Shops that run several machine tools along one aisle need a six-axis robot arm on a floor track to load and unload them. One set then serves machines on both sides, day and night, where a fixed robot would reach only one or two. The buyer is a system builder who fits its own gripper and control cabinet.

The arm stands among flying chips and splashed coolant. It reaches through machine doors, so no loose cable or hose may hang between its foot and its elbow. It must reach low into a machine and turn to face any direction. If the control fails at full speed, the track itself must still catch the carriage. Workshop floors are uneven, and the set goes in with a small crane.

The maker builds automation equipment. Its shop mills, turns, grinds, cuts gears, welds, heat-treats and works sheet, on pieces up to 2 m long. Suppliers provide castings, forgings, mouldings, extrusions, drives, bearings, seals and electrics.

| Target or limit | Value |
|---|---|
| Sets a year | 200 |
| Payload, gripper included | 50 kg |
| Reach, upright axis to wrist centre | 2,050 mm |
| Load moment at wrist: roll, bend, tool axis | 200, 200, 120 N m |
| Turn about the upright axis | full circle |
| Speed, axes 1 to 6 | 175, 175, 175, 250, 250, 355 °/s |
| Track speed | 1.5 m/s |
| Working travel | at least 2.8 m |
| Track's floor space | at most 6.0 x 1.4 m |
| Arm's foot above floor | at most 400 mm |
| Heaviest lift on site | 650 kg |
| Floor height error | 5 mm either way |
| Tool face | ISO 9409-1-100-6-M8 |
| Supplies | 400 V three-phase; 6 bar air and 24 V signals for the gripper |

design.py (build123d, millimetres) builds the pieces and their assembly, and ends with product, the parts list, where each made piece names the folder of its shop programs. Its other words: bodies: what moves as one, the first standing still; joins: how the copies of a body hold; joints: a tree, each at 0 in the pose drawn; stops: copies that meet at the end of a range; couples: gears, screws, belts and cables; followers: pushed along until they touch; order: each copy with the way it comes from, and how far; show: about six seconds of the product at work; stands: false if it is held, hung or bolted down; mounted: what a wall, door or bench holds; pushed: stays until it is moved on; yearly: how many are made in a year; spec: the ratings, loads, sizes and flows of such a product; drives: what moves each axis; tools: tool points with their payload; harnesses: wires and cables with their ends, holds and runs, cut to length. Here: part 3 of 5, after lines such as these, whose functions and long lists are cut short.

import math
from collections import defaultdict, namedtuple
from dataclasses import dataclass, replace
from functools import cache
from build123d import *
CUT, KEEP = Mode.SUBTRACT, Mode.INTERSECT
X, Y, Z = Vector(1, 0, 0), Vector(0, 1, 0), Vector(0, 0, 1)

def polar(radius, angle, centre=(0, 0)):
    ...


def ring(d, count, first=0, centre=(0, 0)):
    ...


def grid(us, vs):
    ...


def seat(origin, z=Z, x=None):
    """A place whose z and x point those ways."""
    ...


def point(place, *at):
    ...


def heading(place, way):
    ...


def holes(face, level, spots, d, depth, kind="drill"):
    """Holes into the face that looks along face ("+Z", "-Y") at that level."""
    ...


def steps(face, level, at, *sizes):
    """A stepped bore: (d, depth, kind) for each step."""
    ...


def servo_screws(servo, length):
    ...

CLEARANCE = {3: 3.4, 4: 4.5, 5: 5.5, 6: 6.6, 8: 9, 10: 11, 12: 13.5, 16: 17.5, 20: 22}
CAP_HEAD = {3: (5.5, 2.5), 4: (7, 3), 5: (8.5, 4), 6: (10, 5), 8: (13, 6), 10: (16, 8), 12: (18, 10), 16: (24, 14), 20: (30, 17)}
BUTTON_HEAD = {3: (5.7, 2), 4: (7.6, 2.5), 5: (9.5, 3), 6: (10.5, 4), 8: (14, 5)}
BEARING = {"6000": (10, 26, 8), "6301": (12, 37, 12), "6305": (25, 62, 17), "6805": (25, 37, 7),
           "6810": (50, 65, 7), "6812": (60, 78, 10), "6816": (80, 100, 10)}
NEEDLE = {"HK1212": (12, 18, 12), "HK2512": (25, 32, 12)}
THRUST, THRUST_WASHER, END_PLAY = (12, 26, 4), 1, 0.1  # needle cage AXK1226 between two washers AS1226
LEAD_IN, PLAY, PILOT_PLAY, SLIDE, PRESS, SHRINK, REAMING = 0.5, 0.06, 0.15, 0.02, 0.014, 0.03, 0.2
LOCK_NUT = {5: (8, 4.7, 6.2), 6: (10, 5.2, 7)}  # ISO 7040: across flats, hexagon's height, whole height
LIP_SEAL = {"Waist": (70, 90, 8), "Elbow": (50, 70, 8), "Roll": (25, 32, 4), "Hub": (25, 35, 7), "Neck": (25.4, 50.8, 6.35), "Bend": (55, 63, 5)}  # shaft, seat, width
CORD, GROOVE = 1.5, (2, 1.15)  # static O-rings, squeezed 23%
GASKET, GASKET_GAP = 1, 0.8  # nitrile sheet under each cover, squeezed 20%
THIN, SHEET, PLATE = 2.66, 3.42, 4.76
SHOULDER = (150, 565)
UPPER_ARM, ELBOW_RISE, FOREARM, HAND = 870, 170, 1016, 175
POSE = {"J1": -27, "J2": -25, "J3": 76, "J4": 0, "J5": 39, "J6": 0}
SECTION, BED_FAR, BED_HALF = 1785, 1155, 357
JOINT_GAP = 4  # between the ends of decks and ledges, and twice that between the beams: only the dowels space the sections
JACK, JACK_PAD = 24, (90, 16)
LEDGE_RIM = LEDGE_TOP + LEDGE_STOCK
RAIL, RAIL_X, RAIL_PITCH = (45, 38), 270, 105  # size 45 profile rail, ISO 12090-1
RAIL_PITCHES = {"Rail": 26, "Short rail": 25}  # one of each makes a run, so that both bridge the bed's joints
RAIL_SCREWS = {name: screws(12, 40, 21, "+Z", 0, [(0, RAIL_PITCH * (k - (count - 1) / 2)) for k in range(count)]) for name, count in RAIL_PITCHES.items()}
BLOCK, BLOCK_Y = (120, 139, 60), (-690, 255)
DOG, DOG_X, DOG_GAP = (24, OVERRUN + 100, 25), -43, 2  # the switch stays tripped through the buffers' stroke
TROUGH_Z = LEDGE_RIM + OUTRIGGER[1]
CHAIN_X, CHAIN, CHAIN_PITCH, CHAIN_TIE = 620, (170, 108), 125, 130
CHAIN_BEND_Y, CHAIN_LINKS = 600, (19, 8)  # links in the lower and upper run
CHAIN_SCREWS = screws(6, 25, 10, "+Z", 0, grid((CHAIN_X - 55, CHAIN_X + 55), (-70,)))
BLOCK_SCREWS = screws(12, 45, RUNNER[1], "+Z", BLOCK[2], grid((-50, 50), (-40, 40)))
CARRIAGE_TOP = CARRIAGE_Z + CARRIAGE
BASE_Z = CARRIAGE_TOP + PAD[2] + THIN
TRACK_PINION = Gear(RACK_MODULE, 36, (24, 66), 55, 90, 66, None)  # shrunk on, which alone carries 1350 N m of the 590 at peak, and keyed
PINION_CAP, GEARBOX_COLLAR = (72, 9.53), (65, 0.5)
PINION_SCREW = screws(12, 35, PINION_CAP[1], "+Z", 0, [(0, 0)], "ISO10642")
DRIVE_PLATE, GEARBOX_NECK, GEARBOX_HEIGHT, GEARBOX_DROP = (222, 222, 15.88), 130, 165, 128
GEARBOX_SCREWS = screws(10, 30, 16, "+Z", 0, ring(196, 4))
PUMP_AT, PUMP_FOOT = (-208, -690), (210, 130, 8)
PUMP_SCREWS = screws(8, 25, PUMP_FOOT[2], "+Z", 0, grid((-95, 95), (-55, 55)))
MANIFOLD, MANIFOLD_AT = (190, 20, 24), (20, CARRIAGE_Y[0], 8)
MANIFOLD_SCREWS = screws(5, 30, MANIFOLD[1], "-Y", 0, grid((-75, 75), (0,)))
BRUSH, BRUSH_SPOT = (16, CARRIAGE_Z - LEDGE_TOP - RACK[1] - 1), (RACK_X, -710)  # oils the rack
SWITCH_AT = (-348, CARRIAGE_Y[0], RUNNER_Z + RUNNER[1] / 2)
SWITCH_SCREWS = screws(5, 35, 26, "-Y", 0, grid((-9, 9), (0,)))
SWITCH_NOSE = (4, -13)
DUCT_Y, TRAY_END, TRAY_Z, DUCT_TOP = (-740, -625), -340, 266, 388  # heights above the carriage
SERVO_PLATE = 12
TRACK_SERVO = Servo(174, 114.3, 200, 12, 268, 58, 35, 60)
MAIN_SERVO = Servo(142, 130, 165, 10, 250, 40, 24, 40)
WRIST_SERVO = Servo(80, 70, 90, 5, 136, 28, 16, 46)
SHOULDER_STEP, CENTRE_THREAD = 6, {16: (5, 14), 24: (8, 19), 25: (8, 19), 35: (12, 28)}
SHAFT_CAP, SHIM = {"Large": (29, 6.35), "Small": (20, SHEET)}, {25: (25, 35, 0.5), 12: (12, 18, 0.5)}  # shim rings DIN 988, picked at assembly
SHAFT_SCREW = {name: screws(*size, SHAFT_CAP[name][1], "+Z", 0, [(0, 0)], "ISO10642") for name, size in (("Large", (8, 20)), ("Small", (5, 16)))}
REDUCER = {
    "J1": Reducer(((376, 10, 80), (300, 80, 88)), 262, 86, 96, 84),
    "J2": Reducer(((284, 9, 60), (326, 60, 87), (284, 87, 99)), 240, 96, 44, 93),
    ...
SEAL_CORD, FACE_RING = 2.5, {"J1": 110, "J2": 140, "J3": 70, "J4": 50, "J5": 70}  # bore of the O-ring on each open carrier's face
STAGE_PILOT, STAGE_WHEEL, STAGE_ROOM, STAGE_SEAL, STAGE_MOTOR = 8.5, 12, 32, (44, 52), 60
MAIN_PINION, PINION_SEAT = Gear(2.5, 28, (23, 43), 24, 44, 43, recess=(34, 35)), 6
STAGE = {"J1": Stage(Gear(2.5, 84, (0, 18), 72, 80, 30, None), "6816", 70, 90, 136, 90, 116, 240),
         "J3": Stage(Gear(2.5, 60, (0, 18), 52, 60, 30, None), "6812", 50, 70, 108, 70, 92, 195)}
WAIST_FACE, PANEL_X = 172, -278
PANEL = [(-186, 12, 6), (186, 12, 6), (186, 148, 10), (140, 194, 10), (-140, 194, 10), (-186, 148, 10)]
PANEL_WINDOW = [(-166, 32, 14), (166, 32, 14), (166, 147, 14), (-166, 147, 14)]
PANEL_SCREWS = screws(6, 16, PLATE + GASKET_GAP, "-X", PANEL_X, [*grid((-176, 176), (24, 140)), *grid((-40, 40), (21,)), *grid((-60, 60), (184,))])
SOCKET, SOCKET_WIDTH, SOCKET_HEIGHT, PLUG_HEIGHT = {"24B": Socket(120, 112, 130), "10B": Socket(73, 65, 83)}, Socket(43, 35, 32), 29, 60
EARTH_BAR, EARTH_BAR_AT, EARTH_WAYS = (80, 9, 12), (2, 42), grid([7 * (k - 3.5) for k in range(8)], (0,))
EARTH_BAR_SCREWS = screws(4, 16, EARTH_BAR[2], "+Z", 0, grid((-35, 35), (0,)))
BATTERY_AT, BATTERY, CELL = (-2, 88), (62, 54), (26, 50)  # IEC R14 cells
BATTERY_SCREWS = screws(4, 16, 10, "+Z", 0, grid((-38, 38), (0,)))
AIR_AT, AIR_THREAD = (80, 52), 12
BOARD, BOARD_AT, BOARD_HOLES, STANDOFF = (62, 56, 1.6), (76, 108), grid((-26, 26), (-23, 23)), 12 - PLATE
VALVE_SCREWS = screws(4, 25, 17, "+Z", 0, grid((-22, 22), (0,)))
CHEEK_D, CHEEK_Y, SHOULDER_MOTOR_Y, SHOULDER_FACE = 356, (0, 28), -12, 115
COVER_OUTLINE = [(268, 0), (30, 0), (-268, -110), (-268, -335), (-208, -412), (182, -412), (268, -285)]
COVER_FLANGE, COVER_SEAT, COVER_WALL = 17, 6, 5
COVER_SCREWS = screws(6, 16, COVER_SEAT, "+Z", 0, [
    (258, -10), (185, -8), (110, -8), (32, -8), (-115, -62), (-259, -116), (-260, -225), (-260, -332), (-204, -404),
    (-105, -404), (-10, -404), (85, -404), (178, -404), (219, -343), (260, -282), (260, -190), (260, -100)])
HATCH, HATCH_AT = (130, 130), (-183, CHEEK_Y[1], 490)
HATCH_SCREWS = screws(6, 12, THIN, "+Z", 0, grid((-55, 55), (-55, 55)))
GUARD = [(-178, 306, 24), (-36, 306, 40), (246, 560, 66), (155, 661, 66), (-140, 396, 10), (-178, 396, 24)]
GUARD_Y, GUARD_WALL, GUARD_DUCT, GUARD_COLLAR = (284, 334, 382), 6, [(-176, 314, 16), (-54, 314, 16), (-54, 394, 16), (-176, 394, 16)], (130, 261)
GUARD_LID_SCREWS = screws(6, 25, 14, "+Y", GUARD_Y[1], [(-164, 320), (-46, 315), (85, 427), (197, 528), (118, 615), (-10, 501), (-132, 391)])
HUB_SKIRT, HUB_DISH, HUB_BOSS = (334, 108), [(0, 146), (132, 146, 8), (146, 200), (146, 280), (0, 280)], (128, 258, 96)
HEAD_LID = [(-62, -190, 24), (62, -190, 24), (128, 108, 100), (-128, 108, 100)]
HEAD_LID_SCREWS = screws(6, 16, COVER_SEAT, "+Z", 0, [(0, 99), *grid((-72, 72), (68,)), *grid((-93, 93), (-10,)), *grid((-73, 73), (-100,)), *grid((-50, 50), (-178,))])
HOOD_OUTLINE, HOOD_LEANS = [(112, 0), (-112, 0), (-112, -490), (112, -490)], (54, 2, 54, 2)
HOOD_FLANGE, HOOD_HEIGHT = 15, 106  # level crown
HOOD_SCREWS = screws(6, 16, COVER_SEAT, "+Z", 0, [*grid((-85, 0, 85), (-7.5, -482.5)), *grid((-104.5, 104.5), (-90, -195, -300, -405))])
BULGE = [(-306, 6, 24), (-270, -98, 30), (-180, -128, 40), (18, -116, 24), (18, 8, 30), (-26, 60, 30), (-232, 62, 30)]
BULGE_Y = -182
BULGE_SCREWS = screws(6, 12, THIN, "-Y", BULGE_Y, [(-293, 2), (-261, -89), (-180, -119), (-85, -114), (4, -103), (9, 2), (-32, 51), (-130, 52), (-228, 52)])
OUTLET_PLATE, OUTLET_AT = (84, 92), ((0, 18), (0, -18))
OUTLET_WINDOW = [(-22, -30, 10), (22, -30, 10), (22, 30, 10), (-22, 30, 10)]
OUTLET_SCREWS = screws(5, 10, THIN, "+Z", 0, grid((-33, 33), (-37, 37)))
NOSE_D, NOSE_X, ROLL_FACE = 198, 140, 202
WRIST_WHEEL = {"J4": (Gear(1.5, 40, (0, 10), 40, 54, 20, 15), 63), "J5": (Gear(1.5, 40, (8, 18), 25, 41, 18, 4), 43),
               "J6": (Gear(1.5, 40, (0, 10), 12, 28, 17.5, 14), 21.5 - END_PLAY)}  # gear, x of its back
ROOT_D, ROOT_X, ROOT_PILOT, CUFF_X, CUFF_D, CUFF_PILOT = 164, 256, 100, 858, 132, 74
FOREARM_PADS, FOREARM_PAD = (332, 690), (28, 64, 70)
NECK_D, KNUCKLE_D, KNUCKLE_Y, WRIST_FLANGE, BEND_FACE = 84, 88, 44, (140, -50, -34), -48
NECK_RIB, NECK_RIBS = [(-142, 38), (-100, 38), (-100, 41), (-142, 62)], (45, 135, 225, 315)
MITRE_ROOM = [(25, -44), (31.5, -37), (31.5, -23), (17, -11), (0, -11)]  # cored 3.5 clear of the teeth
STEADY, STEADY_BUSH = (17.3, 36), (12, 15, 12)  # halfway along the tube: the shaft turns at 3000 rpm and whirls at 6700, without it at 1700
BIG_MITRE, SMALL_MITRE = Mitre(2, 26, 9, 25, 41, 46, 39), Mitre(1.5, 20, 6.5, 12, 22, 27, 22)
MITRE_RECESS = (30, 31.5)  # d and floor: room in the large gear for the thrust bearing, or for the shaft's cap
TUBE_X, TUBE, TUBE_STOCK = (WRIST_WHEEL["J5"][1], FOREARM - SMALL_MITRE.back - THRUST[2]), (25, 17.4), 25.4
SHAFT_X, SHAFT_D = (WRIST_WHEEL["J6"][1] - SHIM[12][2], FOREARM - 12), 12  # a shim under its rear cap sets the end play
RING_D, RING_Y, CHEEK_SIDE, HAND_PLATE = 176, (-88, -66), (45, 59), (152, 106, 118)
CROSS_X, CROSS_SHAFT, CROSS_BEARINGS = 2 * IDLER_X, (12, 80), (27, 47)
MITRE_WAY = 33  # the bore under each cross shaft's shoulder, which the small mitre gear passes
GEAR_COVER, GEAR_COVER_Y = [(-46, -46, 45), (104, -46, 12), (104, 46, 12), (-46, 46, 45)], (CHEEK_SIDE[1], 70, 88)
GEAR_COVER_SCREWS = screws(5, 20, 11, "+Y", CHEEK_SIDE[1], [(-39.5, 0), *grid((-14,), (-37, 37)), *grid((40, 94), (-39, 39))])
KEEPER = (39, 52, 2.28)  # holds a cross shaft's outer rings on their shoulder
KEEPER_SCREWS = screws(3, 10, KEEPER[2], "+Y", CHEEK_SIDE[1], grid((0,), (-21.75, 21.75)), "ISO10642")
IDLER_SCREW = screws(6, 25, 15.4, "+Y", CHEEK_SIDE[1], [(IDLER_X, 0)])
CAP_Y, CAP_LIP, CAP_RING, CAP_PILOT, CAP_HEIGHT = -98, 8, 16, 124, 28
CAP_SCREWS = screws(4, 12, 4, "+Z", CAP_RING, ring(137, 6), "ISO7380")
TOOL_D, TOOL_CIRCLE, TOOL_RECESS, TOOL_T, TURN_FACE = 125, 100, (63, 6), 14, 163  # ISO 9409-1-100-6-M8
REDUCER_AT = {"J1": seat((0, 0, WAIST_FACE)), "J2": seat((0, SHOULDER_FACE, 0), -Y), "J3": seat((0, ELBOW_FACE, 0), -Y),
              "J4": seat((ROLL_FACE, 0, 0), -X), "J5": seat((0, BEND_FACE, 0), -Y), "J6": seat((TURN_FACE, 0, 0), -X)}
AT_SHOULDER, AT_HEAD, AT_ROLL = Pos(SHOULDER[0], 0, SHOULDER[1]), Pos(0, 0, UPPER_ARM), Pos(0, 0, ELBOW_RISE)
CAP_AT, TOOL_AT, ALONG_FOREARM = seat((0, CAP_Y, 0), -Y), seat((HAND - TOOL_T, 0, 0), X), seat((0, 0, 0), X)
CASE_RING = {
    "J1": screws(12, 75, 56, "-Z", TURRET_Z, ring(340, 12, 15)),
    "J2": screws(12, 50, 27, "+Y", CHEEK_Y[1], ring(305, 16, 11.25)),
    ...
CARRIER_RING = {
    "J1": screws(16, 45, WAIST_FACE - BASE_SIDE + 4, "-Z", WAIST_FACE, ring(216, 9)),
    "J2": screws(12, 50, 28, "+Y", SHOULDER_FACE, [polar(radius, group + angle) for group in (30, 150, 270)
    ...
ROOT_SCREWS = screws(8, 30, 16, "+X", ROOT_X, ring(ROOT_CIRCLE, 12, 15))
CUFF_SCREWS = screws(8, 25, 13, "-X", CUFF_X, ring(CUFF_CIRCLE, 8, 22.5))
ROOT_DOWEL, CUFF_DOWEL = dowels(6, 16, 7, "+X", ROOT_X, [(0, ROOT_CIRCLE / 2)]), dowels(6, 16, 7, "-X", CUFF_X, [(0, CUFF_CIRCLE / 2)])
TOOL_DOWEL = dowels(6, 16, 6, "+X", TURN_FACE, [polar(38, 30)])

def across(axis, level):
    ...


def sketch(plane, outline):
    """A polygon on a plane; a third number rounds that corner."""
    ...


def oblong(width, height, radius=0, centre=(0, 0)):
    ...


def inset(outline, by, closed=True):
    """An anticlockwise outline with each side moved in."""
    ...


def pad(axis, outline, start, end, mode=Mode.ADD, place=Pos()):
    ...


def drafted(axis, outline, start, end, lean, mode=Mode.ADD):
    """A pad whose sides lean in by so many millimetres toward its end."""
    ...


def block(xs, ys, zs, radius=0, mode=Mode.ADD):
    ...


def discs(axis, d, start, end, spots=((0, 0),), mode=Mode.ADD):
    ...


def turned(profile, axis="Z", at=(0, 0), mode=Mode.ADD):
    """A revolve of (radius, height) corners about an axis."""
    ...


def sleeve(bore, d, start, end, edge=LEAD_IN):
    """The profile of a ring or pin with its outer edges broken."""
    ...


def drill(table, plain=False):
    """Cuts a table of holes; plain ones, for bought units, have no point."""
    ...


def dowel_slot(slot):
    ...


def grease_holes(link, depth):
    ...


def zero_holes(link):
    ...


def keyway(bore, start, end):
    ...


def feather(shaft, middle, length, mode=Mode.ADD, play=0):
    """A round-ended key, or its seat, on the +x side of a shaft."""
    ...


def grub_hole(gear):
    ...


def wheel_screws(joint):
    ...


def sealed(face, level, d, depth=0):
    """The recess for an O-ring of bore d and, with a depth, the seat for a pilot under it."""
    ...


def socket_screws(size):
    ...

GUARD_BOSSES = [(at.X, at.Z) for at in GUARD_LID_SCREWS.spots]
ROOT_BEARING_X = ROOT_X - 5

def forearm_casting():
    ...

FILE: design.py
FOREARM_HOLES = (sealed("-X", ROOT_X, ROOT_PILOT, 5) + sealed("+X", CUFF_X, CUFF_PILOT, 6.2)
                 + holes("-X", ROOT_X, [(at.Y, at.Z) for at in ROOT_SCREWS.spots], CLEARANCE[8], ROOT_SCREWS.grip + 1)
                 + holes("+X", CUFF_X, [(at.Y, at.Z) for at in CUFF_SCREWS.spots], CLEARANCE[8], CUFF_SCREWS.grip + 1)
                 + holes("+Z", FOREARM_PAD[2], grid(FOREARM_PADS, (-20, 20)), 8, 9, "tap") + ROOT_DOWEL.mating() + CUFF_DOWEL.mating())


def make_forearm():
    with BuildPart() as forearm:
        add(forearm_casting())
        drill(FOREARM_HOLES)
    return forearm.part


KEY_LENGTH = 12
TUBE_KEYS, SHAFT_KEYS, CROSS_KEYS = (TUBE_X[0] + 9, TUBE_X[1] - 9), (SHAFT_X[0] + 9, SHAFT_X[1] - 8), (20, 71)


FRONT_BEARING_X = FOREARM - BIG_MITRE.back - BEARING["6305"][2]


def tube_end(tip, seat_start, seat_end):
    """A ground end from its tip inward: a lead-in, a length that the bearing slides over, and the bearing's own seat."""
    free, way = (TUBE[0] - SLIDE) / 2, math.copysign(1, seat_end - tip)
    return [(free - 0.28, tip), (free, tip + way), (free, seat_start - way), (TUBE[0] / 2, seat_start), (TUBE[0] / 2, seat_end)]


TUBE_ENDS = tube_end(TUBE_X[0], ROOT_BEARING_X, ROOT_BEARING_X + BEARING["6805"][2]), tube_end(TUBE_X[1], FOREARM - BIG_MITRE.back, FRONT_BEARING_X)[::-1]


def make_drive_tube():
    """Drives the wrist's bend."""
    (_, seat_d, width), (rear, front) = NEEDLE["HK1212"], TUBE_ENDS
    with BuildPart() as tube:
        turned([(TUBE[1] / 2, TUBE_X[0]), *rear, (TUBE_STOCK / 2, rear[-1][1]), (TUBE_STOCK / 2, front[0][1]), *front, (TUBE[1] / 2, TUBE_X[1])])
        discs("Z", seat_d, TUBE_X[0], TUBE_X[0] + width, mode=CUT)
        discs("Z", seat_d, TUBE_X[1] - width, TUBE_X[1], mode=CUT)
        for middle in TUBE_KEYS:
            feather(TUBE[0], middle, KEY_LENGTH, CUT)
    return tube.part


DRIVE_SHAFT_HOLES = SHAFT_SCREW["Small"].on(seat((0, 0, SHAFT_X[0]), -Z)).tapped()


def make_drive_shaft():
    """Turns the tool flange, from inside the tube."""
    with BuildPart() as shaft:
        discs("Z", SHAFT_D, *SHAFT_X)
        for middle in SHAFT_KEYS:
            feather(SHAFT_D, middle, KEY_LENGTH, CUT)
        drill(DRIVE_SHAFT_HOLES)
    return shaft.part


STEADY_PROFILE = sleeve(STEADY_BUSH[1], STEADY[0], 0, STEADY[1], 0.3)


def make_shaft_steady():
    """Holds two oil-filled bushes, with a store of grease between them."""
    with BuildPart() as steady:
        turned(STEADY_PROFILE)
    return steady.part


NECK_START = CUFF_X - FOREARM - 6
SPACER = (47, BEARING["6305"][1] - 0.2, -BIG_MITRE.back - BEARING["6305"][2] - NECK_START + 0.1)
SPACER_STEP, NECK_SEAL_D, NECK_SEAL_Z = BEARING["6305"][1] - 2 * GROOVE[1], LIP_SEAL["Neck"][1], SPACER[2] - 2
SPACER_PROFILE = [*sleeve(*SPACER[:2], 0, SPACER[2])[:3], (SPACER[1] / 2, SPACER[2] - GROOVE[0]), (SPACER_STEP / 2, SPACER[2] - GROOVE[0]), (SPACER_STEP / 2, SPACER[2]),
                  (NECK_SEAL_D / 2 + 1.5, SPACER[2]), (NECK_SEAL_D / 2, NECK_SEAL_Z), *grid((NECK_SEAL_D / 2, SPACER[0] / 2), (NECK_SEAL_Z - LIP_SEAL["Neck"][2],))]
SIDE_BEARING_Y = CHEEK_SIDE[1] - BEARING["6810"][2]
BEND_SEAL_Y = (SIDE_BEARING_Y - 0.5 - LIP_SEAL["Bend"][2], SIDE_BEARING_Y - 0.5)
SEAL_SLEEVE = (BEARING["6810"][0] - SHRINK, LIP_SEAL["Bend"][0], 0, SIDE_BEARING_Y - KNUCKLE_Y)


def make_seal_sleeve():
    """The hard track of the seal at the wrist's side, and the shoulder of the bearing there."""
    with BuildPart() as track:
        turned(sleeve(*SEAL_SLEEVE))
    return track.part


def make_bearing_spacer():
    """Holds the tube's front bearing on its shoulder; its lip seal and O-ring keep the wrist's grease out of the forearm."""
    with BuildPart() as spacer:
        turned(SPACER_PROFILE)
    return spacer.part


@cache
def wrist_body_casting():
    cuff, (flange, outer, inner) = CUFF_X - FOREARM, WRIST_FLANGE
    with BuildPart() as body:
        turned([(0, cuff), (CUFF_D / 2, cuff), (CUFF_D / 2, cuff + 18, 3), (52, cuff + 19, 3), (49, cuff + 25, 4), (NECK_D / 2, cuff + 31, 4), (NECK_D / 2, 0), (0, 0)], "X")
        turned([(0, outer), (flange / 2, outer), (flange / 2, inner, 2), (KNUCKLE_D / 2, inner, 3), (KNUCKLE_D / 2, KNUCKLE_Y, 8), (0, KNUCKLE_Y)], "Y")
        for turn in NECK_RIBS:
            pad("Y", NECK_RIB, -4, 4, place=Rot(turn, 0, 0))
        turned([(0, cuff), (MITRE_ROOM[0][0], cuff), *MITRE_ROOM], "X", mode=CUT)
        discs("Y", 62, outer, 20, mode=CUT)
    return body.part


def cross_bore(x, depth):
    return (steps("+Y", CHEEK_SIDE[1], (x, 0), (BEARING["6301"][1] + SLIDE, CHEEK_SIDE[1] - CROSS_BEARINGS[0], "seat"))
            + steps("+Y", CROSS_BEARINGS[0], (x, 0), (MITRE_WAY, depth, "flat")) + KEEPER_SCREWS.on(Pos(x, 0, 0)).tapped())


WRIST_BODY_HOLES = (steps("-X", NECK_START, (0, 0), (BEARING["6305"][1] + SLIDE, -BIG_MITRE.back - NECK_START, "seat"))
                    + steps("-X", -BIG_MITRE.back, (0, 0), (56, 7, "flat")) + CUFF_DOWEL.on(Pos(-FOREARM, 0, 0)).reamed() + zero_holes("wrist")
                    + steps("-Y", WRIST_FLANGE[1], (0, 0), (REDUCER["J5"].carrier, BEND_FACE - WRIST_FLANGE[1], "seat"))
                    + cross_bore(0, 8)
                    + CUFF_SCREWS.on(Pos(-FOREARM, 0, 0)).tapped(19) + CARRIER_RING["J5"].clear(1)
                    + sealed("-Y", BEND_FACE, FACE_RING["J5"]) + grease_holes("forearm", 18))
WRIST_SPIGOTS = [("-X", CUFF_PILOT - PLAY, CUFF_X - FOREARM, NECK_START), ("+Y", BEARING["6810"][0], KNUCKLE_Y, CHEEK_SIDE[1])]


def make_wrist_body():
    with BuildPart() as body:
        add(wrist_body_casting())
        for face, d, root, end in WRIST_SPIGOTS:
            discs(face[1], d, root, end)
        drill(WRIST_BODY_HOLES)
    return body.part


@cache
def hand_housing_casting():
    plate, back, front = HAND_PLATE
    with BuildPart() as housing:
        pad("Y", [(CROSS_X - 25, 0, 21), (back + 1, -74), (back + 1, 74)], RING_Y[1] - 2, CHEEK_SIDE[0] + 1)
        discs("X", plate - 2, 0, front, mode=KEEP)
        discs("Y", WRIST_FLANGE[0] + 6, RING_Y[1], -22, mode=CUT)
        discs("X", plate, back, front)
        discs("Y", RING_D, *RING_Y)
        loft([sketch(across("X", x), oblong(y1 - y0, 2 * half, 5, ((y0 + y1) / 2, 0)))
              for x, y0, y1, half in ((20, RING_Y[0] + 2, RING_Y[1] - 1, 84), (76, RING_Y[0] + 2, RING_Y[1] - 1, 72), (front - 2, -80, -46, 60))], ruled=True)
        pad("Y", [GEAR_COVER[0], (back + 1, -46), (back + 1, 46), GEAR_COVER[3]], *CHEEK_SIDE)
        turned([(0, 8), (19, 8), (25, 24), (25, CHEEK_SIDE[0] + 1), (0, CHEEK_SIDE[0] + 1)], "Y", (CROSS_X, 0))
    return housing.part


HAND_HOUSING_HOLES = (steps("-Y", RING_Y[0], (0, 0), (REDUCER["J5"].case[0][0], RING_Y[1] - RING_Y[0] + 1, "seat")) + CASE_RING["J5"].tapped()
                      + steps("+Y", CHEEK_SIDE[1], (0, 0), (BEARING["6810"][1] + SLIDE, CHEEK_SIDE[1] - BEND_SEAL_Y[1], "seat"))
                      + steps("+Y", BEND_SEAL_Y[1], (0, 0), (*LIP_SEAL["Bend"][1:], "seat")) + steps("+Y", BEND_SEAL_Y[0], (0, 0), (LIP_SEAL["Bend"][0] + 2, 2.5, "flat"))
                      + cross_bore(CROSS_X, 20) + zero_holes("hand")
                      + steps("+X", HAND_PLATE[2], (0, 0), (REDUCER["J6"].case[-1][0], 8.5, "seat")) + steps("+X", HAND_PLATE[2] - 8.5, (0, 0), (36, 24, "flat"))
                      + CASE_RING["J6"].tapped(HAND_PLATE[2] - HAND_PLATE[1]) + GEAR_COVER_SCREWS.tapped(CHEEK_SIDE[1] - CHEEK_SIDE[0])
                      + IDLER_SCREW.tapped(CHEEK_SIDE[1] - CHEEK_SIDE[0])
                      + grease_holes("hand", 27))


def make_hand_housing():
    with BuildPart() as housing:
        add(hand_housing_casting())
        drill(HAND_HOUSING_HOLES)
    return housing.part


@cache
def gear_cover_casting():
    face, lip, crown = GEAR_COVER_Y
    with BuildPart() as cover:
        drafted("Y", GEAR_COVER, face, lip, 0.4)
        drafted("Y", [(-33, -33, 32), (103.5, -33, 20), (103.5, 33, 20), (-33, 33, 32)], lip, crown, 0.6)
        fillet(cover.edges().group_by(Axis.Y)[-1], 5)
        drafted("Y", [(-27, -28.5, 26), (100, -28.5, 18), (100, 28.5, 18), (-27, 28.5, 26)], face, crown - 6, 0.6, CUT)
    return cover.part


GEAR_COVER_HOLES = GEAR_COVER_SCREWS.clear() + steps("-Y", GEAR_COVER_Y[0], (0, 0), (61, 3, "flat")) + grease_holes("gear cover", 9)


def make_gear_cover():
    with BuildPart() as cover:
        add(gear_cover_casting())
        drill(GEAR_COVER_HOLES)
    return cover.part


CROSS_SHAFT_PROFILE = [*sleeve(0, SHAFT_D, *CROSS_SHAFT)[:3], *grid((SHAFT_D / 2, 8), (CROSS_BEARINGS[0] + BEARING["6301"][2],)),
                       (8, CROSS_BEARINGS[1]), (SHAFT_D / 2, CROSS_BEARINGS[1]), *sleeve(0, SHAFT_D, *CROSS_SHAFT)[3:]]


def make_cross_shaft():
    with BuildPart() as shaft:
        turned(CROSS_SHAFT_PROFILE)
        for middle in CROSS_KEYS:
            feather(SHAFT_D, middle, KEY_LENGTH, CUT)
    return shaft.part


IDLER_JOURNAL = BEARING["6000"][0] - SLIDE
IDLER_PIN_PROFILE = [(3.1, 0), (6.5, 0), (6.5, 4), (IDLER_JOURNAL / 2, 4), (IDLER_JOURNAL / 2, 11.5), (4.6, 11.8), (3.1, 11.8)]


def make_idler_pin():
    with BuildPart() as pin:
        turned(IDLER_PIN_PROFILE)
    return pin.part


def make_bearing_keeper():
    with BuildPart() as keeper:
        pad("Y", oblong(*KEEPER[:2], 19), CHEEK_SIDE[1], CHEEK_SIDE[1] + KEEPER[2])
        discs("Y", 31, CHEEK_SIDE[1], CHEEK_SIDE[1] + KEEPER[2], mode=CUT)
        drill(KEEPER_SCREWS.clear())
    return keeper.part


CAP_RING_PROFILE = [(71.5, 0), (RING_D / 2, 0), (RING_D / 2, CAP_RING - 1), (RING_D / 2 - 1, CAP_RING), (CAP_PILOT / 2 + LEAD_IN, CAP_RING),
                    (CAP_PILOT / 2, CAP_RING - LEAD_IN), (CAP_PILOT / 2, 10), (66, 10), (66, 5.5), (71, 5.5), (71, LEAD_IN)]
CAP_RING_HOLES = ([hole._replace(depth=min(hole.depth, CAP_LIP + 1)) for hole in CASE_RING["J5"].within(CAP_AT).clear(CAP_RING - CAP_LIP)]
                  + CAP_SCREWS.tapped(11))


def make_cap_ring():
    with BuildPart() as cap_ring:
        turned(CAP_RING_PROFILE)
        drill(CAP_RING_HOLES)
    return cap_ring.part


CAP_RIM = CAP_RING + CAP_SCREWS.grip
WRIST_CAP_PROFILE = [*sleeve(114, CAP_PILOT - PLAY, CAP_RING - 5, CAP_RING)[:3], ((CAP_PILOT - PLAY) / 2, CAP_RING), (74, CAP_RING), (74, CAP_RIM - 1), (73, CAP_RIM),
                     (64, CAP_RIM), (60, CAP_HEIGHT - 3), (30, CAP_HEIGHT), (0, CAP_HEIGHT), (0, 18), (54, 18)]
WRIST_CAP_HOLES = CAP_SCREWS.clear() + holes("+Z", CAP_HEIGHT, [(0, 0)], 6, 12, "tap")


def make_wrist_cap():
    with BuildPart() as cap:
        turned(WRIST_CAP_PROFILE)
        drill(WRIST_CAP_HOLES)
    return cap.part


TOOL_FLANGE_PROFILE = [(REDUCER["J6"].carrier / 2 + LEAD_IN, 0), *sleeve(0, TOOL_D, 0, TOOL_T, 1)[1:5], (TOOL_RECESS[0] / 2 + LEAD_IN, TOOL_T),
                       (TOOL_RECESS[0] / 2, TOOL_T - LEAD_IN), (TOOL_RECESS[0] / 2, TOOL_T - TOOL_RECESS[1]), (14, TOOL_T - TOOL_RECESS[1]),
                       (14, 2), (REDUCER["J6"].carrier / 2, 2), (REDUCER["J6"].carrier / 2, LEAD_IN)]
TOOL_FLANGE_HOLES = (CARRIER_RING["J6"].within(TOOL_AT).clear(6.5) + holes("+Z", TOOL_T, ring(TOOL_CIRCLE, 6, 30), 8, TOOL_T + 3, "tap")
                     + holes("+Z", TOOL_T, [polar(TOOL_CIRCLE / 2, 0)], 8, TOOL_T + 1, "seat"))
TOOL_FLANGE_SLOT = TOOL_DOWEL.within(TOOL_AT).slotted(point(TOOL_AT.inverse(), TURN_FACE, 0, 0))  # the pilot centres the flange, the dowel only clocks it


def make_tool_flange():
    with BuildPart() as flange:
        turned(TOOL_FLANGE_PROFILE)
        drill(TOOL_FLANGE_HOLES)
        dowel_slot(TOOL_FLANGE_SLOT)
    return flange.part


# ---------------------------------------------------------------- gaskets

def gasket(face, level, outline, window, table, eyes=()):
    """Lies on the face at that level; eyes go round screws that stand inside the window."""
    axis, ends = face[1], sorted((level, level + GASKET * (1 if face[0] == "+" else -1)))
    with BuildPart() as sheet:
        pad(axis, outline, *ends)
        pad(axis, window, *ends, CUT)
        if eyes:
            discs(axis, 15, *ends, eyes)
        drill(table.passed(GASKET) + table.clear(), plain=True)
    return sheet.part


def make_panel_gasket():
    return gasket("-X", PANEL_X, PANEL, PANEL_WINDOW, PANEL_SCREWS)


def make_turret_gasket():
    return gasket("+Z", 0, [(*corner, 12) for corner in COVER_OUTLINE], inset(COVER_OUTLINE, COVER_FLANGE), COVER_SCREWS)


def make_hatch_gasket():
    return gasket("+Z", 0, oblong(*HATCH, 8), oblong(HATCH[0] - 36, HATCH[1] - 36, 12), HATCH_SCREWS)


def make_guard_gasket():
    return gasket("+Y", GUARD_Y[1], GUARD, inset(GUARD, GUARD_WALL), GUARD_LID_SCREWS, GUARD_BOSSES)


def make_arm_gasket():
    return gasket("+Z", 0, HEAD_LID, inset(HEAD_LID, 19), HEAD_LID_SCREWS)


def make_hood_gasket():
    return gasket("+Z", 0, [(*corner, 12) for corner in HOOD_OUTLINE], inset(HOOD_OUTLINE, HOOD_FLANGE + 2), HOOD_SCREWS)


def make_elbow_gasket():
    return gasket("-Y", BULGE_Y, BULGE, inset(BULGE, 17), BULGE_SCREWS)


def make_outlet_gasket():
    return gasket("+Z", 0, oblong(*OUTLET_PLATE, 5), OUTLET_WINDOW, OUTLET_SCREWS)


def make_shoulder_felt():
    """Shuts the turning gap between the cable guard and the upper arm; it is squeezed by a quarter."""
    with BuildPart() as felt:
        discs("Y", HUB_BOSS[0] - 8, GUARD_COLLAR[1] - 4, GUARD_COLLAR[1], [SHOULDER])
        discs("Y", HUB_BOSS[2] + 4, GUARD_COLLAR[1] - 4, GUARD_COLLAR[1], [SHOULDER], CUT)
    return felt.part


# ---------------------------------------------------------------- bought: screws, bearings, seals

def hexagon(flats):
    return ring(flats / math.cos(math.radians(30)), 6)


@cache
def make_screw(head, size, length):
    r = size / 2
    shank = [(0, -length), (r - 0.5, -length), (r, 0.5 - length)]
    with BuildPart() as screw:
        if head == "ISO4762":
            (d, key), top = CAP_HEAD[size], size
            turned([*shank, (r, 0), (d / 2, 0), (d / 2, 0.9 * top), (d / 2 - 0.1 * top, top), (0, top)])
        elif head == "ISO7380":
            (d, key), top = BUTTON_HEAD[size], 0.55 * size
            turned([*shank, (r, 0), (d / 2, 0), (d / 2, 0.2 * top), (0.4 * d, 0.7 * top), (0.22 * d, top), (0, top)])
        elif head == "ISO10642":
            key, top = round(0.65 * size), 0
            turned([*shank, (r, -0.62 * size), (1.12 * size, 0), (0, 0)])
        else:
            key, top = r, 0
            turned([*shank, (r, 0), (0, 0)])
        pad("Z", hexagon(key), top - 0.45 * size, top, CUT)
    return screw.part


@cache
def make_ring(bore, d, width):
    with BuildPart() as part:
        discs("Z", d, 0, width)
        discs("Z", bore, 0, width, mode=CUT)
    return part.part


def make_dowel(size, length):
    with BuildPart() as dowel:
        turned(sleeve(0, size, 0, length))
    return dowel.part


def make_jack_nut():
    with BuildPart() as nut:
        pad("Z", hexagon(46), 0, 24)
        discs("Z", JACK, 0, 24, mode=CUT)
    return nut.part

def make_levelling_foot():
    with BuildPart() as jack:
        turned([(0, 0), (JACK_PAD[0] / 2, 0), (JACK_PAD[0] / 2, JACK_PAD[1] - 4), (JACK, JACK_PAD[1]), (JACK / 2, JACK_PAD[1]), (JACK / 2, 100), (0, 100)])
        discs("Z", CLEARANCE[12], 0, 100, mode=CUT)  # for the floor anchor
    return jack.part


def make_bearing(name, outer):
    """The balls are drawn as a rib on the inner ring, which runs in the outer ring's groove"""
    bore, d, width = BEARING[name]
    gap, ball = PLAY / 2 * outer, (d - bore) / 8
    race, seated = (bore + 0.35 * (d - bore)) / 2 + gap, (d if outer else bore - 0.01) / 2  # the k5 seat's grip is drawn on the ring
    track = [(race, width / 2 - ball), (race + ball / 2, width / 2 - ball / 2), (race + ball / 2, width / 2 + ball / 2), (race, width / 2 + ball)]
    with BuildPart() as bearing_ring:
        turned([(seated, 0), (race, 0), *track, (race, width), (seated, width)])
    return bearing_ring.part


def make_needle_bearing(name):
    bore, d, width = NEEDLE[name]
    with BuildPart() as cup:
        turned(sleeve(bore + 1, d + 0.03, 0, width, 0.3))  # the drawn cup is oversize until it is pressed in
        discs("Z", d - 2, 1, width - 1, mode=CUT)
    return cup.part


def make_needle_rollers(name):
    bore, d, width = NEEDLE[name]
    with BuildPart() as rollers:
        turned(sleeve(bore + PLAY / 2, d - 2 - PLAY / 2, 1.05, width - 1.05, 0.2))
    return rollers.part


def make_thrust_part(cage):
    bore, d, width = THRUST
    return make_ring(bore + PLAY, d, width - 2 * THRUST_WASHER if cage else THRUST_WASHER)


def make_steady_bush():
    bore, d, length = STEADY_BUSH
    with BuildPart() as bush:
        turned(sleeve(bore + PLAY, d + SHRINK, 0, length, 0.3))
    return bush.part


def make_lip_seal(name):
    shaft, d, width = LIP_SEAL[name]
    lip, outer, wall, back = shaft / 2 - 0.2, d / 2 + 0.12, (d - shaft) / 10, 0.75 * width
    with BuildPart() as seal:
        turned([(lip, width / 8), (lip + wall, 0), (lip + 2 * wall, back), (outer - wall, back), (outer - wall, 0), (outer, 0), (outer, width), (lip + wall, width), (lip, width / 4)])
    return seal.part


def make_static_ring(bore):
    with BuildPart() as seal:
        Torus((bore + CORD) / 2, CORD / 2)
    return seal.part


def make_lock_nut(size):
    flats, height, whole = LOCK_NUT[size]
    with BuildPart() as nut:
        pad("Z", hexagon(flats), 0, height)
        discs("Z", flats - 1, height, whole)
        discs("Z", size, 0, whole, mode=CUT)
    return nut.part


def make_o_ring(joint):
    with BuildPart() as seal:
        Torus(REDUCER[joint].case[-1][0] / 2 - 0.3 * SEAL_CORD, SEAL_CORD / 2)
    return seal.part


def make_key(shaft):
    with BuildPart() as key:
        feather(shaft, 0, KEY_LENGTH)
    return key.part


def make_grease_nipple():
    with BuildPart() as nipple:
        turned([(0, -5.5), (3, -5.5), (3, 0), (3.2, 3), (2.2, 6), (3.2, 8), (2, 10), (0, 10)])
        pad("Z", hexagon(9), 0, 3)
    return nipple.part


def make_buffer(size, thread, stud):
    with BuildPart() as buffer:
        turned([(0, -stud), (thread / 2, -stud), (thread / 2, 0), (size[0] / 2, 0), (size[0] / 2 - 2, size[1], 6), (0, size[1])])
    return buffer.part


@cache
def make_mitre(gear):
    """A catalogue mitre gear, whose soft hub its supplier finishes to order. Its cone's apex is the origin."""
    r, m, s = gear.module * gear.teeth / 2, gear.module, math.sqrt(0.5)
    toe = 1 - gear.face * s / r

    def on_cone(height, share=1):
        return share * (r + height * s), share * (r - height * s)

    with BuildPart() as mitre:
        front, heel = on_cone(-1.3 * m, toe), on_cone(-2.2 * m)
        turned([(gear.bore / 2, front[1]), front, on_cone(m, toe), on_cone(m), heel,
                (gear.hub / 2, heel[1]), (gear.hub / 2, gear.back - m), (gear.hub / 2 - m, gear.back), (gear.bore / 2, gear.back)])
        if gear is BIG_MITRE:
            discs("Z", MITRE_RECESS[0], 0, MITRE_RECESS[1], mode=CUT)
        side = [(-1.2 * m, 0.47 * m), (-0.5 * m, 0.66 * m), (0, 0.83 * m), (0.5 * m, 1.06 * m), (1.1 * m, 1.4 * m)]
        gap = [(height, -half) for height, half in side] + side[::-1]
        ends = [Wire.make_polygon([(on_cone(height, share)[0], share * half, on_cone(height, share)[1]) for height, half in gap]) for share in (0.8 * toe, 1.1)]
        with PolarLocations(0, gear.teeth, 180 / gear.teeth):
            add(Solid.make_loft(ends, ruled=True), mode=CUT)
        keyway(gear.bore, 0, gear.back)
        drill(grub_hole(gear), plain=True)
    return mitre.part


# ---------------------------------------------------------------- bought: servo motors

def octagon(width, corner):
    a, b = width / 2, width / 2 - corner
    return [(a, -b), (a, b), (b, a), (-b, a), (-a, b), (-a, -b), (-b, -a), (b, -a)]


def servo_sockets(servo):
    """Mouths of the power socket and of the encoder's: to the rear on the wrist motors, else to the side."""
    if servo is WRIST_SERVO:
        return seat((servo.flange / 2 + 11, 0, 6 - servo.length), -Z), seat((0, 0, -servo.length - servo.cap - 2), -Z)
    return seat((servo.flange / 2 + 6, 0, 22 - servo.length), X), seat((0.3 * servo.flange + 8, 0, -servo.length - 0.68 * servo.cap), X)


@cache
def make_servo_housing(servo):
    with BuildPart() as housing:
        pad("Z", octagon(servo.flange, 0.06 * servo.flange), -SERVO_PLATE, 0)
        pad("Z", octagon(servo.flange, 0.3 * servo.flange), -servo.length, -SERVO_PLATE)
        turned(sleeve(0, servo.pilot - PLAY, -1, 3.5))
        pad("Z", oblong(24, 22, 8), -24, 0, place=servo_sockets(servo)[0])
        discs("Z", 0.84 * servo.flange, 10 - servo.length, -18, mode=CUT)
        discs("Z", 2 * servo.shaft, -servo.length, -8, mode=CUT)
        discs("Z", servo.shaft + SHOULDER_STEP + 0.1, -8, 4, mode=CUT)
        drill([hole._replace(d=servo.screw + 0.6) for hole in servo_screws(servo, 0).clear()], plain=True)
    return housing.part


def rotor_tap(servo):
    return holes("+Z", servo.reach, [(0, 0)], *CENTRE_THREAD[servo.shaft], "tap")


@cache
def make_servo_rotor(servo):
    with BuildPart() as rotor:
        turned(sleeve(0, servo.shaft - 0.02, -servo.length - 6, servo.reach))
        discs("Z", 0.48 * servo.flange, -0.66 * servo.length, -18.2)
        discs("Z", 0.6 * servo.flange, -0.72 * servo.length + 0.2, -0.7 * servo.length)  # brake disc
        feather(servo.shaft, servo.reach / 2 + 3, servo.reach - 14, play=0.02)
        discs("Z", servo.shaft + SHOULDER_STEP, -8, PINION_SEAT)
        drill(rotor_tap(servo), plain=True)
    return rotor.part


@cache
def make_servo_stator(servo):
    with BuildPart() as stator:
        turned(sleeve(0.48 * servo.flange + 1.5, 0.84 * servo.flange, -0.68 * servo.length, -18, 4))
    return stator.part


@cache
def make_servo_brake(servo):
    with BuildPart() as brake:
        turned(sleeve(servo.shaft + 2, 0.84 * servo.flange, 10 - servo.length, -0.72 * servo.length))
    return brake.part


def make_servo_bearing(servo):
    return make_ring(servo.shaft + 0.04, 2 * servo.shaft - PLAY, 9.8)


@cache
def make_servo_encoder(servo):
    back = -servo.length
    with BuildPart() as cap:
        drafted("Z", octagon(0.98 * servo.flange, 0.29 * servo.flange), back, back - 0.4 * servo.cap, 3)
        turned([(0, back), (0.32 * servo.flange, back), (0.28 * servo.flange, back - servo.cap, 6), (0, back - servo.cap)])
        pad("Z", hexagon(14), -14, 0, place=servo_sockets(servo)[1])
        discs("Z", servo.shaft + 2, back - 7, back, mode=CUT)
    return cap.part


# ---------------------------------------------------------------- bought: reducers, their teeth left out

def disc_room(joint):
    """From and to of the two cycloid discs, and the diameter of the main bearings."""
    unit = REDUCER[joint]
    return round(0.42 * unit.length), round(0.66 * unit.length), unit.carrier + round(0.55 * (unit.case[-1][0] - unit.carrier))


def cranks(joint):
    """Where the three crankshafts stand, and their planet gears' diameter."""
    unit = REDUCER[joint]
    planet = round(0.42 * (unit.carrier - unit.bore))
    return ring(unit.bore + planet + 1, 3, 90), planet


def make_reducer_case(joint):
    unit, (start, end, race) = REDUCER[joint], disc_room(joint)
    with BuildPart() as case:
        for (d, front, back), play in zip(unit.case, (PILOT_PLAY, 0, PILOT_PLAY)[-len(unit.case):]):
            turned(sleeve(unit.carrier + 0.4, d - play, front, back))
        discs("Z", race - 2, start, end, mode=CUT)
        for level in (start - 10, end):
            discs("Z", race, level, level + 10, mode=CUT)
        if joint == "J5":
            discs("Z", unit.carrier + 2, unit.length + 0.1, unit.length + 4)  # end cover, with its grease ports
            discs("Z", 10, unit.length, unit.length + 4, ring(44, 3), CUT)
        pilot = unit.case[-1][0] / 2
        turned(oblong(1.6 * SEAL_CORD, 1.3 * SEAL_CORD, 0, (pilot, unit.seal)), mode=CUT)
        drill(CASE_RING[joint].within(REDUCER_AT[joint]).clear(14 if joint == "J1" else 0), plain=True)
    return case.part


def make_main_bearing(joint):
    return make_ring(REDUCER[joint].carrier, disc_room(joint)[2], 10)


def make_cycloid_disc(joint):
    unit, (start, end, race), (spots, planet) = REDUCER[joint], disc_room(joint), cranks(joint)
    thickness = (end - start) / 2 - 0.6
    with BuildPart() as disc:
        discs("Z", race - 3, 0, thickness)
        discs("Z", unit.bore + 7, 0, thickness, mode=CUT)
        discs("Z", planet / 2, 0, thickness, spots + [(-u, -v) for u, v in spots], CUT)
    return disc.part


def make_crankshaft(joint):
    (start, end, _), planet = disc_room(joint), cranks(joint)[1]
    with BuildPart() as crank:
        discs("Z", planet / 2, start - 2, end + 2)
        discs("Z", planet, end + 2, end + 8)
    return crank.part


def carrier_taps(joint):
    return CARRIER_RING[joint].within(REDUCER_AT[joint]).tapped()


def make_reducer_carrier(joint):
    unit, (start, end, _), (spots, planet) = REDUCER[joint], disc_room(joint), cranks(joint)
    with BuildPart() as carrier:
        turned(sleeve(unit.bore + PLAY, unit.carrier - PLAY, 0, start))
        turned(sleeve(unit.bore + PLAY, unit.carrier - PLAY, end, unit.length))
        discs("Z", planet / 2, start, end, [(-u, -v) for u, v in spots])
        discs("Z", planet / 2, start - 2, end + 2, spots, CUT)
        discs("Z", planet + 2, end + 2, end + 8, spots, CUT)
        if joint in STAGE:
            discs("Z", STAGE[joint].flange + 2, unit.case[-1][1] - 3, unit.length, mode=CUT)
        if joint == "J5":
            discs("Z", unit.bore + SHOULDER_STEP + 2, 0, 7, mode=CUT)
        if joint == "J6":
            discs("Z", unit.bore + 2, 0, 4)
        drill(carrier_taps(joint) + TOOL_DOWEL.within(REDUCER_AT[joint]).reamed() * (joint == "J6"), plain=True)
    return carrier.part


BEND_SHOULDER, BEND_TIP = BEND_FACE + BIG_MITRE.back + SHIM[BIG_MITRE.bore][2], BEND_FACE + MITRE_RECESS[1] + 1
BEND_KEY = (BEND_SHOULDER + BEND_TIP) / 2


def input_taps(joint):
    if joint in STAGE:
        return wheel_screws(joint).on(Pos(0, 0, REDUCER[joint].case[-1][1] + STAGE_WHEEL)).tapped()
    return holes("-Z", BEND_TIP, [(0, 0)], *CENTRE_THREAD[BIG_MITRE.bore], "tap") * (joint == "J5")


def make_reducer_input(joint):
    unit, (start, end, _) = REDUCER[joint], disc_room(joint)
    with BuildPart() as shaft:
        discs("Z", unit.bore - 0.02, start - 8, unit.length)
        discs("Z", unit.bore + 5, start + 0.1, end - 0.1)
        if joint in STAGE:
            stage, top = STAGE[joint], unit.case[-1][1] + STAGE_WHEEL
            discs("Z", stage.flange, top - 14, top)
            turned(sleeve(0, stage.pilot - PLAY, top - 1, top + 3))
            discs("Z", stage.wheel.bore, 0, top + 3, mode=CUT)
            drill(input_taps(joint), plain=True)
        elif joint == "J2":
            discs("Z", unit.bore - 0.02, unit.length, SHOULDER_FACE)
            discs("Z", MAIN_SERVO.shaft, SHOULDER_FACE - 40, SHOULDER_FACE, mode=CUT)
            keyway(MAIN_SERVO.shaft, SHOULDER_FACE - 40, SHOULDER_FACE)
        elif joint == "J4":
            back = ROLL_FACE - WRIST_WHEEL["J4"][1]
            discs("Z", unit.bore - 0.02, unit.length, back)
            feather(unit.bore, back - 10, 16, play=0.02)
            discs("Z", unit.bore + SHOULDER_STEP, unit.length + 30, back - WRIST_WHEEL["J4"][0].length)
            discs("Z", TUBE[0] + 3, 0, back, mode=CUT)
            discs("Z", NEEDLE["HK2512"][1], back - NEEDLE["HK2512"][2] - LIP_SEAL["Roll"][2], back, mode=CUT)
        elif joint == "J5":
            discs("Z", unit.bore - 0.02, BEND_TIP, start)
            discs("Z", unit.bore + SHOULDER_STEP, BEND_SHOULDER, 6)
            feather(unit.bore, BEND_KEY, KEY_LENGTH, CUT)
            drill(input_taps(joint), plain=True)
        else:
            shoulder = TURN_FACE - CROSS_X - SMALL_MITRE.back
            discs("Z", unit.bore - 0.02, unit.length, shoulder)
            discs("Z", SHAFT_D - 0.02, shoulder, shoulder + 15)
            feather(SHAFT_D, shoulder + 7, KEY_LENGTH, play=0.02)
    return shaft.part


GEARBOX_TAPS = servo_screws(TRACK_SERVO, 35).on(seat((0, 0, GEARBOX_HEIGHT), -Z)).tapped()
GEARBOX_SHOULDER = -GEARBOX_DROP - GEARBOX_COLLAR[1]
GEARBOX_TIP = GEARBOX_SHOULDER - TRACK_PINION.length + 1
GEARBOX_SHAFT_TAP = holes("-Z", GEARBOX_TIP, [(0, 0)], PINION_SCREW.size, 30, "tap")


def make_gearbox_case():
    with BuildPart() as case:
        turned([(0, -GEARBOX_DROP), (45, -GEARBOX_DROP), (GEARBOX_NECK / 2 - 2, -50), ((GEARBOX_NECK - PLAY) / 2, -18), ((GEARBOX_NECK - PLAY) / 2, 0),
                (108, 0), (108, GEARBOX_SCREWS.grip), (72, GEARBOX_SCREWS.grip), (72, 80), (0, 80)])
        discs("Z", GEARBOX_COLLAR[0] + PLAY, -GEARBOX_DROP, 0, mode=CUT)
        discs("Z", 112, 0, 80, mode=CUT)
        drill(GEARBOX_SCREWS.clear(), plain=True)
    return case.part


def make_gearbox_adapter():
    with BuildPart() as adapter:
        pad("Z", octagon(TRACK_SERVO.flange, 10), 80, GEARBOX_HEIGHT)
        discs("Z", 62, 80, GEARBOX_HEIGHT, mode=CUT)
        discs("Z", 80, 80, 96, mode=CUT)
        discs("Z", TRACK_SERVO.pilot, GEARBOX_HEIGHT - 5, GEARBOX_HEIGHT, mode=CUT)
        drill(GEARBOX_TAPS, plain=True)
    return adapter.part


def make_gearbox_output():
    with BuildPart() as shaft:
        turned(sleeve(0, TRACK_PINION.bore + SHRINK, GEARBOX_TIP, 0))
        discs("Z", GEARBOX_COLLAR[0], GEARBOX_SHOULDER, 1)
        discs("Z", 110, 0.1, 79.9)
        feather(TRACK_PINION.bore, -GEARBOX_DROP - 34, 56, play=0.02)
        drill(GEARBOX_SHAFT_TAP, plain=True)
    return shaft.part


def make_gearbox_input():
    with BuildPart() as coupling:
        turned(sleeve(0, 62 - PLAY, 80, GEARBOX_HEIGHT - 6))
        discs("Z", 80 - PLAY, 80, 95.9)
        discs("Z", TRACK_SERVO.shaft, GEARBOX_HEIGHT - 62, GEARBOX_HEIGHT, mode=CUT)
        keyway(TRACK_SERVO.shaft, GEARBOX_HEIGHT - 62, GEARBOX_HEIGHT)
    return coupling.part


# ---------------------------------------------------------------- bought: the track's fittings

def rail_section(play=0):
    half, top = RAIL[0] / 2 + play, RAIL[1] + play
    side = [(half, 0), (half, 12 + play), (half - 6, 18 + play), (half - 6, 24 - play), (half, 30 - play), (half, top - 3), (half - 3, top)]
    return side + [(-x, z) for x, z in side[::-1]]


def make_rail(name):
    """It butts on the other at -y, and ends clear of the end stop."""
    half, table = RAIL_PITCH * RAIL_PITCHES[name] / 2, RAIL_SCREWS[name]
    with BuildPart() as rail:
        pad("Y", rail_section(), 0.1 - half, half - JOINT_GAP)
        drill(table.clear(RAIL[1] - table.grip), plain=True)
    return rail.part


def make_guide_block():
    width, length, height = BLOCK
    with BuildPart() as guide:
        pad("Y", oblong(width, 22, 0, (0, height - 11)), -50, 50)
        pad("Y", oblong(86, height - 11, 3, (0, height / 2 + 4.5)), -length / 2, length / 2)
        pad("Y", rail_section(PLAY), -length, length, CUT)
        drill(BLOCK_SCREWS.tapped(), plain=True)
    return guide.part


CHAIN_Z = (TROUGH_Z + SHEET + CHAIN[1] / 2, CARRIAGE_TOP + TRAY_Z + PLATE + CHAIN[1] / 2)
CHAIN_RADIUS = (CHAIN_Z[1] - CHAIN_Z[0]) / 2


@cache
def energy_chain():
    """Open-rung chain about the centre of its bend."""
    width, height = CHAIN
    links = [Pos(0, -CHAIN_PITCH * (k + 0.5), side * CHAIN_RADIUS) for side, count in zip((-1, 1), CHAIN_LINKS) for k in range(count)]
    links += [Rot(18 + 36 * k, 0, 0) * Pos(0, 0, 1 - CHAIN_RADIUS) for k in range(5)]
    with BuildPart() as chain:
        turned(oblong(height, width, 0, (CHAIN_RADIUS, 0)), "X")
        split(bisect_by=Plane.XZ, keep=Keep.BOTTOM)
        for side, count in zip((-1, 1), CHAIN_LINKS):
            pad("Y", oblong(width, height, 0, (0, side * CHAIN_RADIUS)), -CHAIN_PITCH * count - 90, 0)
        block((14 - width / 2, width / 2 - 14), (-2 * SECTION, SECTION), (-2 * CHAIN_RADIUS, 2 * CHAIN_RADIUS), mode=CUT)
        with Locations([at * Pos(0, 0, way * (height / 2 - 5)) for at in links for way in (-1, 1)]):
            Box(width - 10, 32, 8)
        with Locations([at * Pos(way * width / 2, CHAIN_PITCH / 2 - 4, 0) for at in links[:-5] for way in (-1, 1)]):
            Box(8, 3, height, mode=CUT)
        for side, count in zip((-1, 1), CHAIN_LINKS):
            end = Pos(-CHAIN_X, -CHAIN_PITCH * count, side * CHAIN_RADIUS - height / 2)
            pad("Z", oblong(width - 10, 50, 0, (CHAIN_X, -65)), 0, CHAIN_SCREWS.grip, place=end)
            drill(CHAIN_SCREWS.on(end).clear(), plain=True)
    return chain.part


def make_chain_run(upper):
    with BuildPart() as run:
        add(energy_chain())
        split(bisect_by=Plane.XY.offset(CHAIN[1] / 2 - CHAIN_RADIUS + (1 if upper else 0.5)), keep=Keep.TOP if upper else Keep.BOTTOM)
    return run.part


PUMP_MOTOR_AT, PUMP_TANK_AT = (-62, 0), (58, 0)


def make_pump_foot():
    with BuildPart() as foot:
        pad("Z", oblong(*PUMP_FOOT[:2], 6), 0, PUMP_FOOT[2])
        block((-84, 84), (-42, 42), (0, 24), 6)
        drill(PUMP_SCREWS.clear(), plain=True)
    return foot.part


def make_pump_body():
    with BuildPart() as pump:
        block((-84, 84), (-42, 42), (24, 60), 6)
        turned(sleeve(0, 76, 50, 118, 3), at=PUMP_MOTOR_AT)
        pad("Z", oblong(84, 84, 10, PUMP_MOTOR_AT), 110, 118)
        discs("Y", 14, -56, -40, grid((-50, -10, 50), (36,)))
        discs("Y", 40, -60, -30, [(-62, 84)])  # pressure gauge
    return pump.part


def make_pump_tank_seat():
    with BuildPart() as tank_seat:
        pad("Z", oblong(104, 90, 8, PUMP_TANK_AT), 60, 92)
        discs("Z", 9, 92, 97, [(PUMP_TANK_AT[0] + x, y) for x, y in grid((-45, 45), (-38, 38))])  # screw heads
    return tank_seat.part


def make_pump_motor():
    with BuildPart() as motor:
        turned([(0, 118), (42, 118), (42, 240, 8), (0, 240)], at=PUMP_MOTOR_AT)
        block((-146, -98), (-30, 30), (122, 210), 5)
    return motor.part


def make_pump_tank():
    with BuildPart() as tank:
        turned(sleeve(94, 102, 92, 262), at=PUMP_TANK_AT)
    return tank.part


def make_pump_lid():
    with BuildPart() as lid:
        turned([(0, 262), (58, 262), (58, 274), (14, 288), (9, 288), (9, 326), (0, 326)], at=PUMP_TANK_AT)
        discs("X", 12, PUMP_TANK_AT[0] - 30, PUMP_TANK_AT[0], [(0, 318)])
    return lid.part


def make_oil_brush():
    radius, length = BRUSH[0] / 2, BRUSH[1]
    with BuildPart() as brush:
        turned([(0, -length), (radius - 2, -length), (radius - 2, 20 - length), (radius, 20 - length), (radius, 0), (4, 0), (4, 10), (0, 10)])
    return brush.part


def make_oil_manifold():
    with BuildPart() as manifold:
        pad("Y", oblong(MANIFOLD[0], MANIFOLD[2], 2, (0, -5)), -MANIFOLD[1], 0)
        discs("Z", 18, -62, 0, [(-35, -MANIFOLD[1] / 2)])
        drill(MANIFOLD_SCREWS.clear(), plain=True)
    return manifold.part


def make_limit_switch():
    """Senses the dogs on the left ledge, at half its range."""
    with BuildPart() as switch:
        pad("Y", oblong(30, 84, 3, (0, 4)), -SWITCH_SCREWS.grip, 0)
        discs("Z", 12, LEDGE_RIM + DOG[2] + DOG_GAP - SWITCH_AT[2], 0, [SWITCH_NOSE])
        drill(SWITCH_SCREWS.clear(), plain=True)
    return switch.part


def make_air_valve():
    with BuildPart() as valve:
        pad("Z", oblong(56, 70, 4), 0, VALVE_SCREWS.grip)
        pad("Z", oblong(30, 70, 4), 0, 46)
        discs("Z", 24, 46, 60, [(0, -14)])
        drill(VALVE_SCREWS.clear(), plain=True)
    return valve.part


# ---------------------------------------------------------------- bought: sockets and batteries

def make_panel_socket(size):
    (length, cutout, pitch), (width, opening, _) = SOCKET[size], SOCKET_WIDTH
    with BuildPart() as socket:
        pad("Z", oblong(width + 7, length + 30, 4), SOCKET_HEIGHT - 12, SOCKET_HEIGHT - 1)  # the two levers
        pad("Z", oblong(width - 1, length + 22, 1), 0, SOCKET_HEIGHT, CUT)
        pad("Z", oblong(2 * width, length - 36), 0, SOCKET_HEIGHT, CUT)
        pad("Z", oblong(width, pitch + 10, 4), 0, socket_screws(size).grip)
        pad("Z", oblong(width, length, 5), 0, SOCKET_HEIGHT)
        pad("Z", oblong(opening - 1, cutout - 1, 2), -10, 0)
        pad("Z", oblong(opening - 1, cutout - 1, 3), SOCKET_HEIGHT - 14, SOCKET_HEIGHT, CUT)
        drill(socket_screws(size).clear(), plain=True)
    return socket.part


def make_cable_plug(size):
    with BuildPart() as plug:
        pad("Z", oblong(SOCKET_WIDTH.cutout - 0.96, SOCKET[size].cutout - 1, 3), -13, 0)  # the insert grips in its socket
        drafted("Z", oblong(SOCKET_WIDTH.body, SOCKET[size].body, 6), 0, PLUG_HEIGHT, 2)
    return plug.part


def make_earth_bar():
    with BuildPart() as bar:
        pad("Z", oblong(*EARTH_BAR[:2]), 0, EARTH_BAR[2])
        drill(EARTH_BAR_SCREWS.clear() + holes("+Z", EARTH_BAR[2], EARTH_WAYS, 5, 9), plain=True)
    return bar.part


def make_bulkhead(through):
    """An M12 panel fitting: an air union if it is open right through, else a signal socket."""
    with BuildPart() as fitting:
        discs("Z", AIR_THREAD, -14, 16)
        pad("Z", hexagon(17), 0, 5)
        discs("Z", 4 if through else 8, -14 if through else 6, 16, mode=CUT)
    return fitting.part


def make_bulkhead_nut():
    with BuildPart() as nut:
        pad("Z", hexagon(17), 0, 4)
        discs("Z", AIR_THREAD, 0, 4, mode=CUT)
    return nut.part


CELL_AT = grid((-14, 14), (-14, 14))


def make_battery_case():
    with BuildPart() as case:
        pad("Z", oblong(BATTERY[0] + 26, BATTERY[0] + 20, 6), 0, 3)
        pad("Z", oblong(BATTERY[0], BATTERY[0], 5), 3 - BATTERY[1], 0)
        discs("Z", CELL[0] + 0.6, 3 - CELL[1], 3, CELL_AT, CUT)
        drill(BATTERY_SCREWS.clear(), plain=True)
    return case.part


def make_battery_lid():
    with BuildPart() as lid:
        drafted("Z", oblong(BATTERY[0] + 26, BATTERY[0] + 20, 6), 3, BATTERY_SCREWS.grip, 1)
        drill(BATTERY_SCREWS.clear(), plain=True)
    return lid.part


def make_cell():
    with BuildPart() as cell:
        discs("Z", CELL[0], 0, CELL[1] - 1.5)
        discs("Z", 7, 0, CELL[1])
    return cell.part


def make_battery_board():
    """Shares the battery out to the six encoders, and holds their counts while the cells are changed."""
    with BuildPart() as board:
        pad("Z", oblong(*BOARD[:2]), 0, BOARD[2])
        discs("Z", 3.2, 0, BOARD[2], BOARD_HOLES, CUT)
    return board.part


# ---------------------------------------------------------------- the links as they stand

ON_CARRIAGE = Pos(0, 0, CARRIAGE_TOP)
ON_BASE = Pos(0, 0, BASE_Z) * Rot(0, 0, -90)
ON_TURRET = ON_BASE * Rot(0, 0, POSE["J1"])
ON_ARM = ON_TURRET * AT_SHOULDER * Rot(0, POSE["J2"], 0)
ON_ELBOW = ON_ARM * AT_HEAD * Rot(0, POSE["J3"], 0)
ON_NOSE = ON_ELBOW * AT_ROLL
ON_FOREARM = ON_NOSE * Rot(POSE["J4"], 0, 0)
ON_WRIST = ON_FOREARM * Pos(FOREARM, 0, 0)
ON_HAND = ON_WRIST * Rot(0, POSE["J5"], 0)
ON_FLANGE = ON_HAND * Rot(POSE["J6"], 0, 0)

# ---------------------------------------------------------------- fitting: each copy's place, body and step
# Cap screws are class 12.9. Every screw and plug without a lock nut or washer goes in with sealing thread locker, and the faces
# of base floor, gear case, gear cover, wrist cap and cable guard's foot take flange sealant; neither is listed among the joins
# The idler's screw is sealed too: its thread leads from the grease to the outside.

PLACES, BODIES, JOINS, SPINDLES, MESHES, RACK_BARS, MOTORS, EARTHS = defaultdict(list), defaultdict(list), [], [], [], [], {}, {}


def put(piece, body, *places):
    names = [f"{piece}-{len(PLACES[piece]) + k + 1}" for k in range(len(places))]
    PLACES[piece] += places
    BODIES[body] += names
    return names


def join(how, some, others):
    JOINS.extend([one, other, how] for one in some for other in others)


def first(names):
    return [{"put": names}]


def fit(names, place, way, travel):
    return [{"put": names, "from": list(heading(place, way)), "travel": travel}]


def lead_in(names, place, *moves):
    return [{"put": names, "path": [list(heading(place, move)) for move in moves]}]


def aside(name, its_steps, place, way, travel):
    return [{"group": name, "steps": its_steps}, *fit([f"@{name}"], place, way, travel)]


def screw_in(table, body, *places, sideways=0):
    """Where something stands behind the heads, each screw is brought in sideways first."""
    kind = {"ISO4762": "Cap screw", "ISO7380": "Button screw", "ISO10642": "Sunk screw"}[table.head]
    names = put(f"{kind} M{table.size}x{table.length}", body, *[place * seat(at, -table.way) for place in places for at in table.spots])
    if not sideways:
        return fit(names, places[0], -table.way, table.length + 2)
    middle = sum(table.spots, Vector()) / len(table.spots)
    return [step for name, at in zip(names, table.spots) for step in lead_in([name], places[0], -table.way * (table.length + 2), (at - middle).normalized() * sideways)]
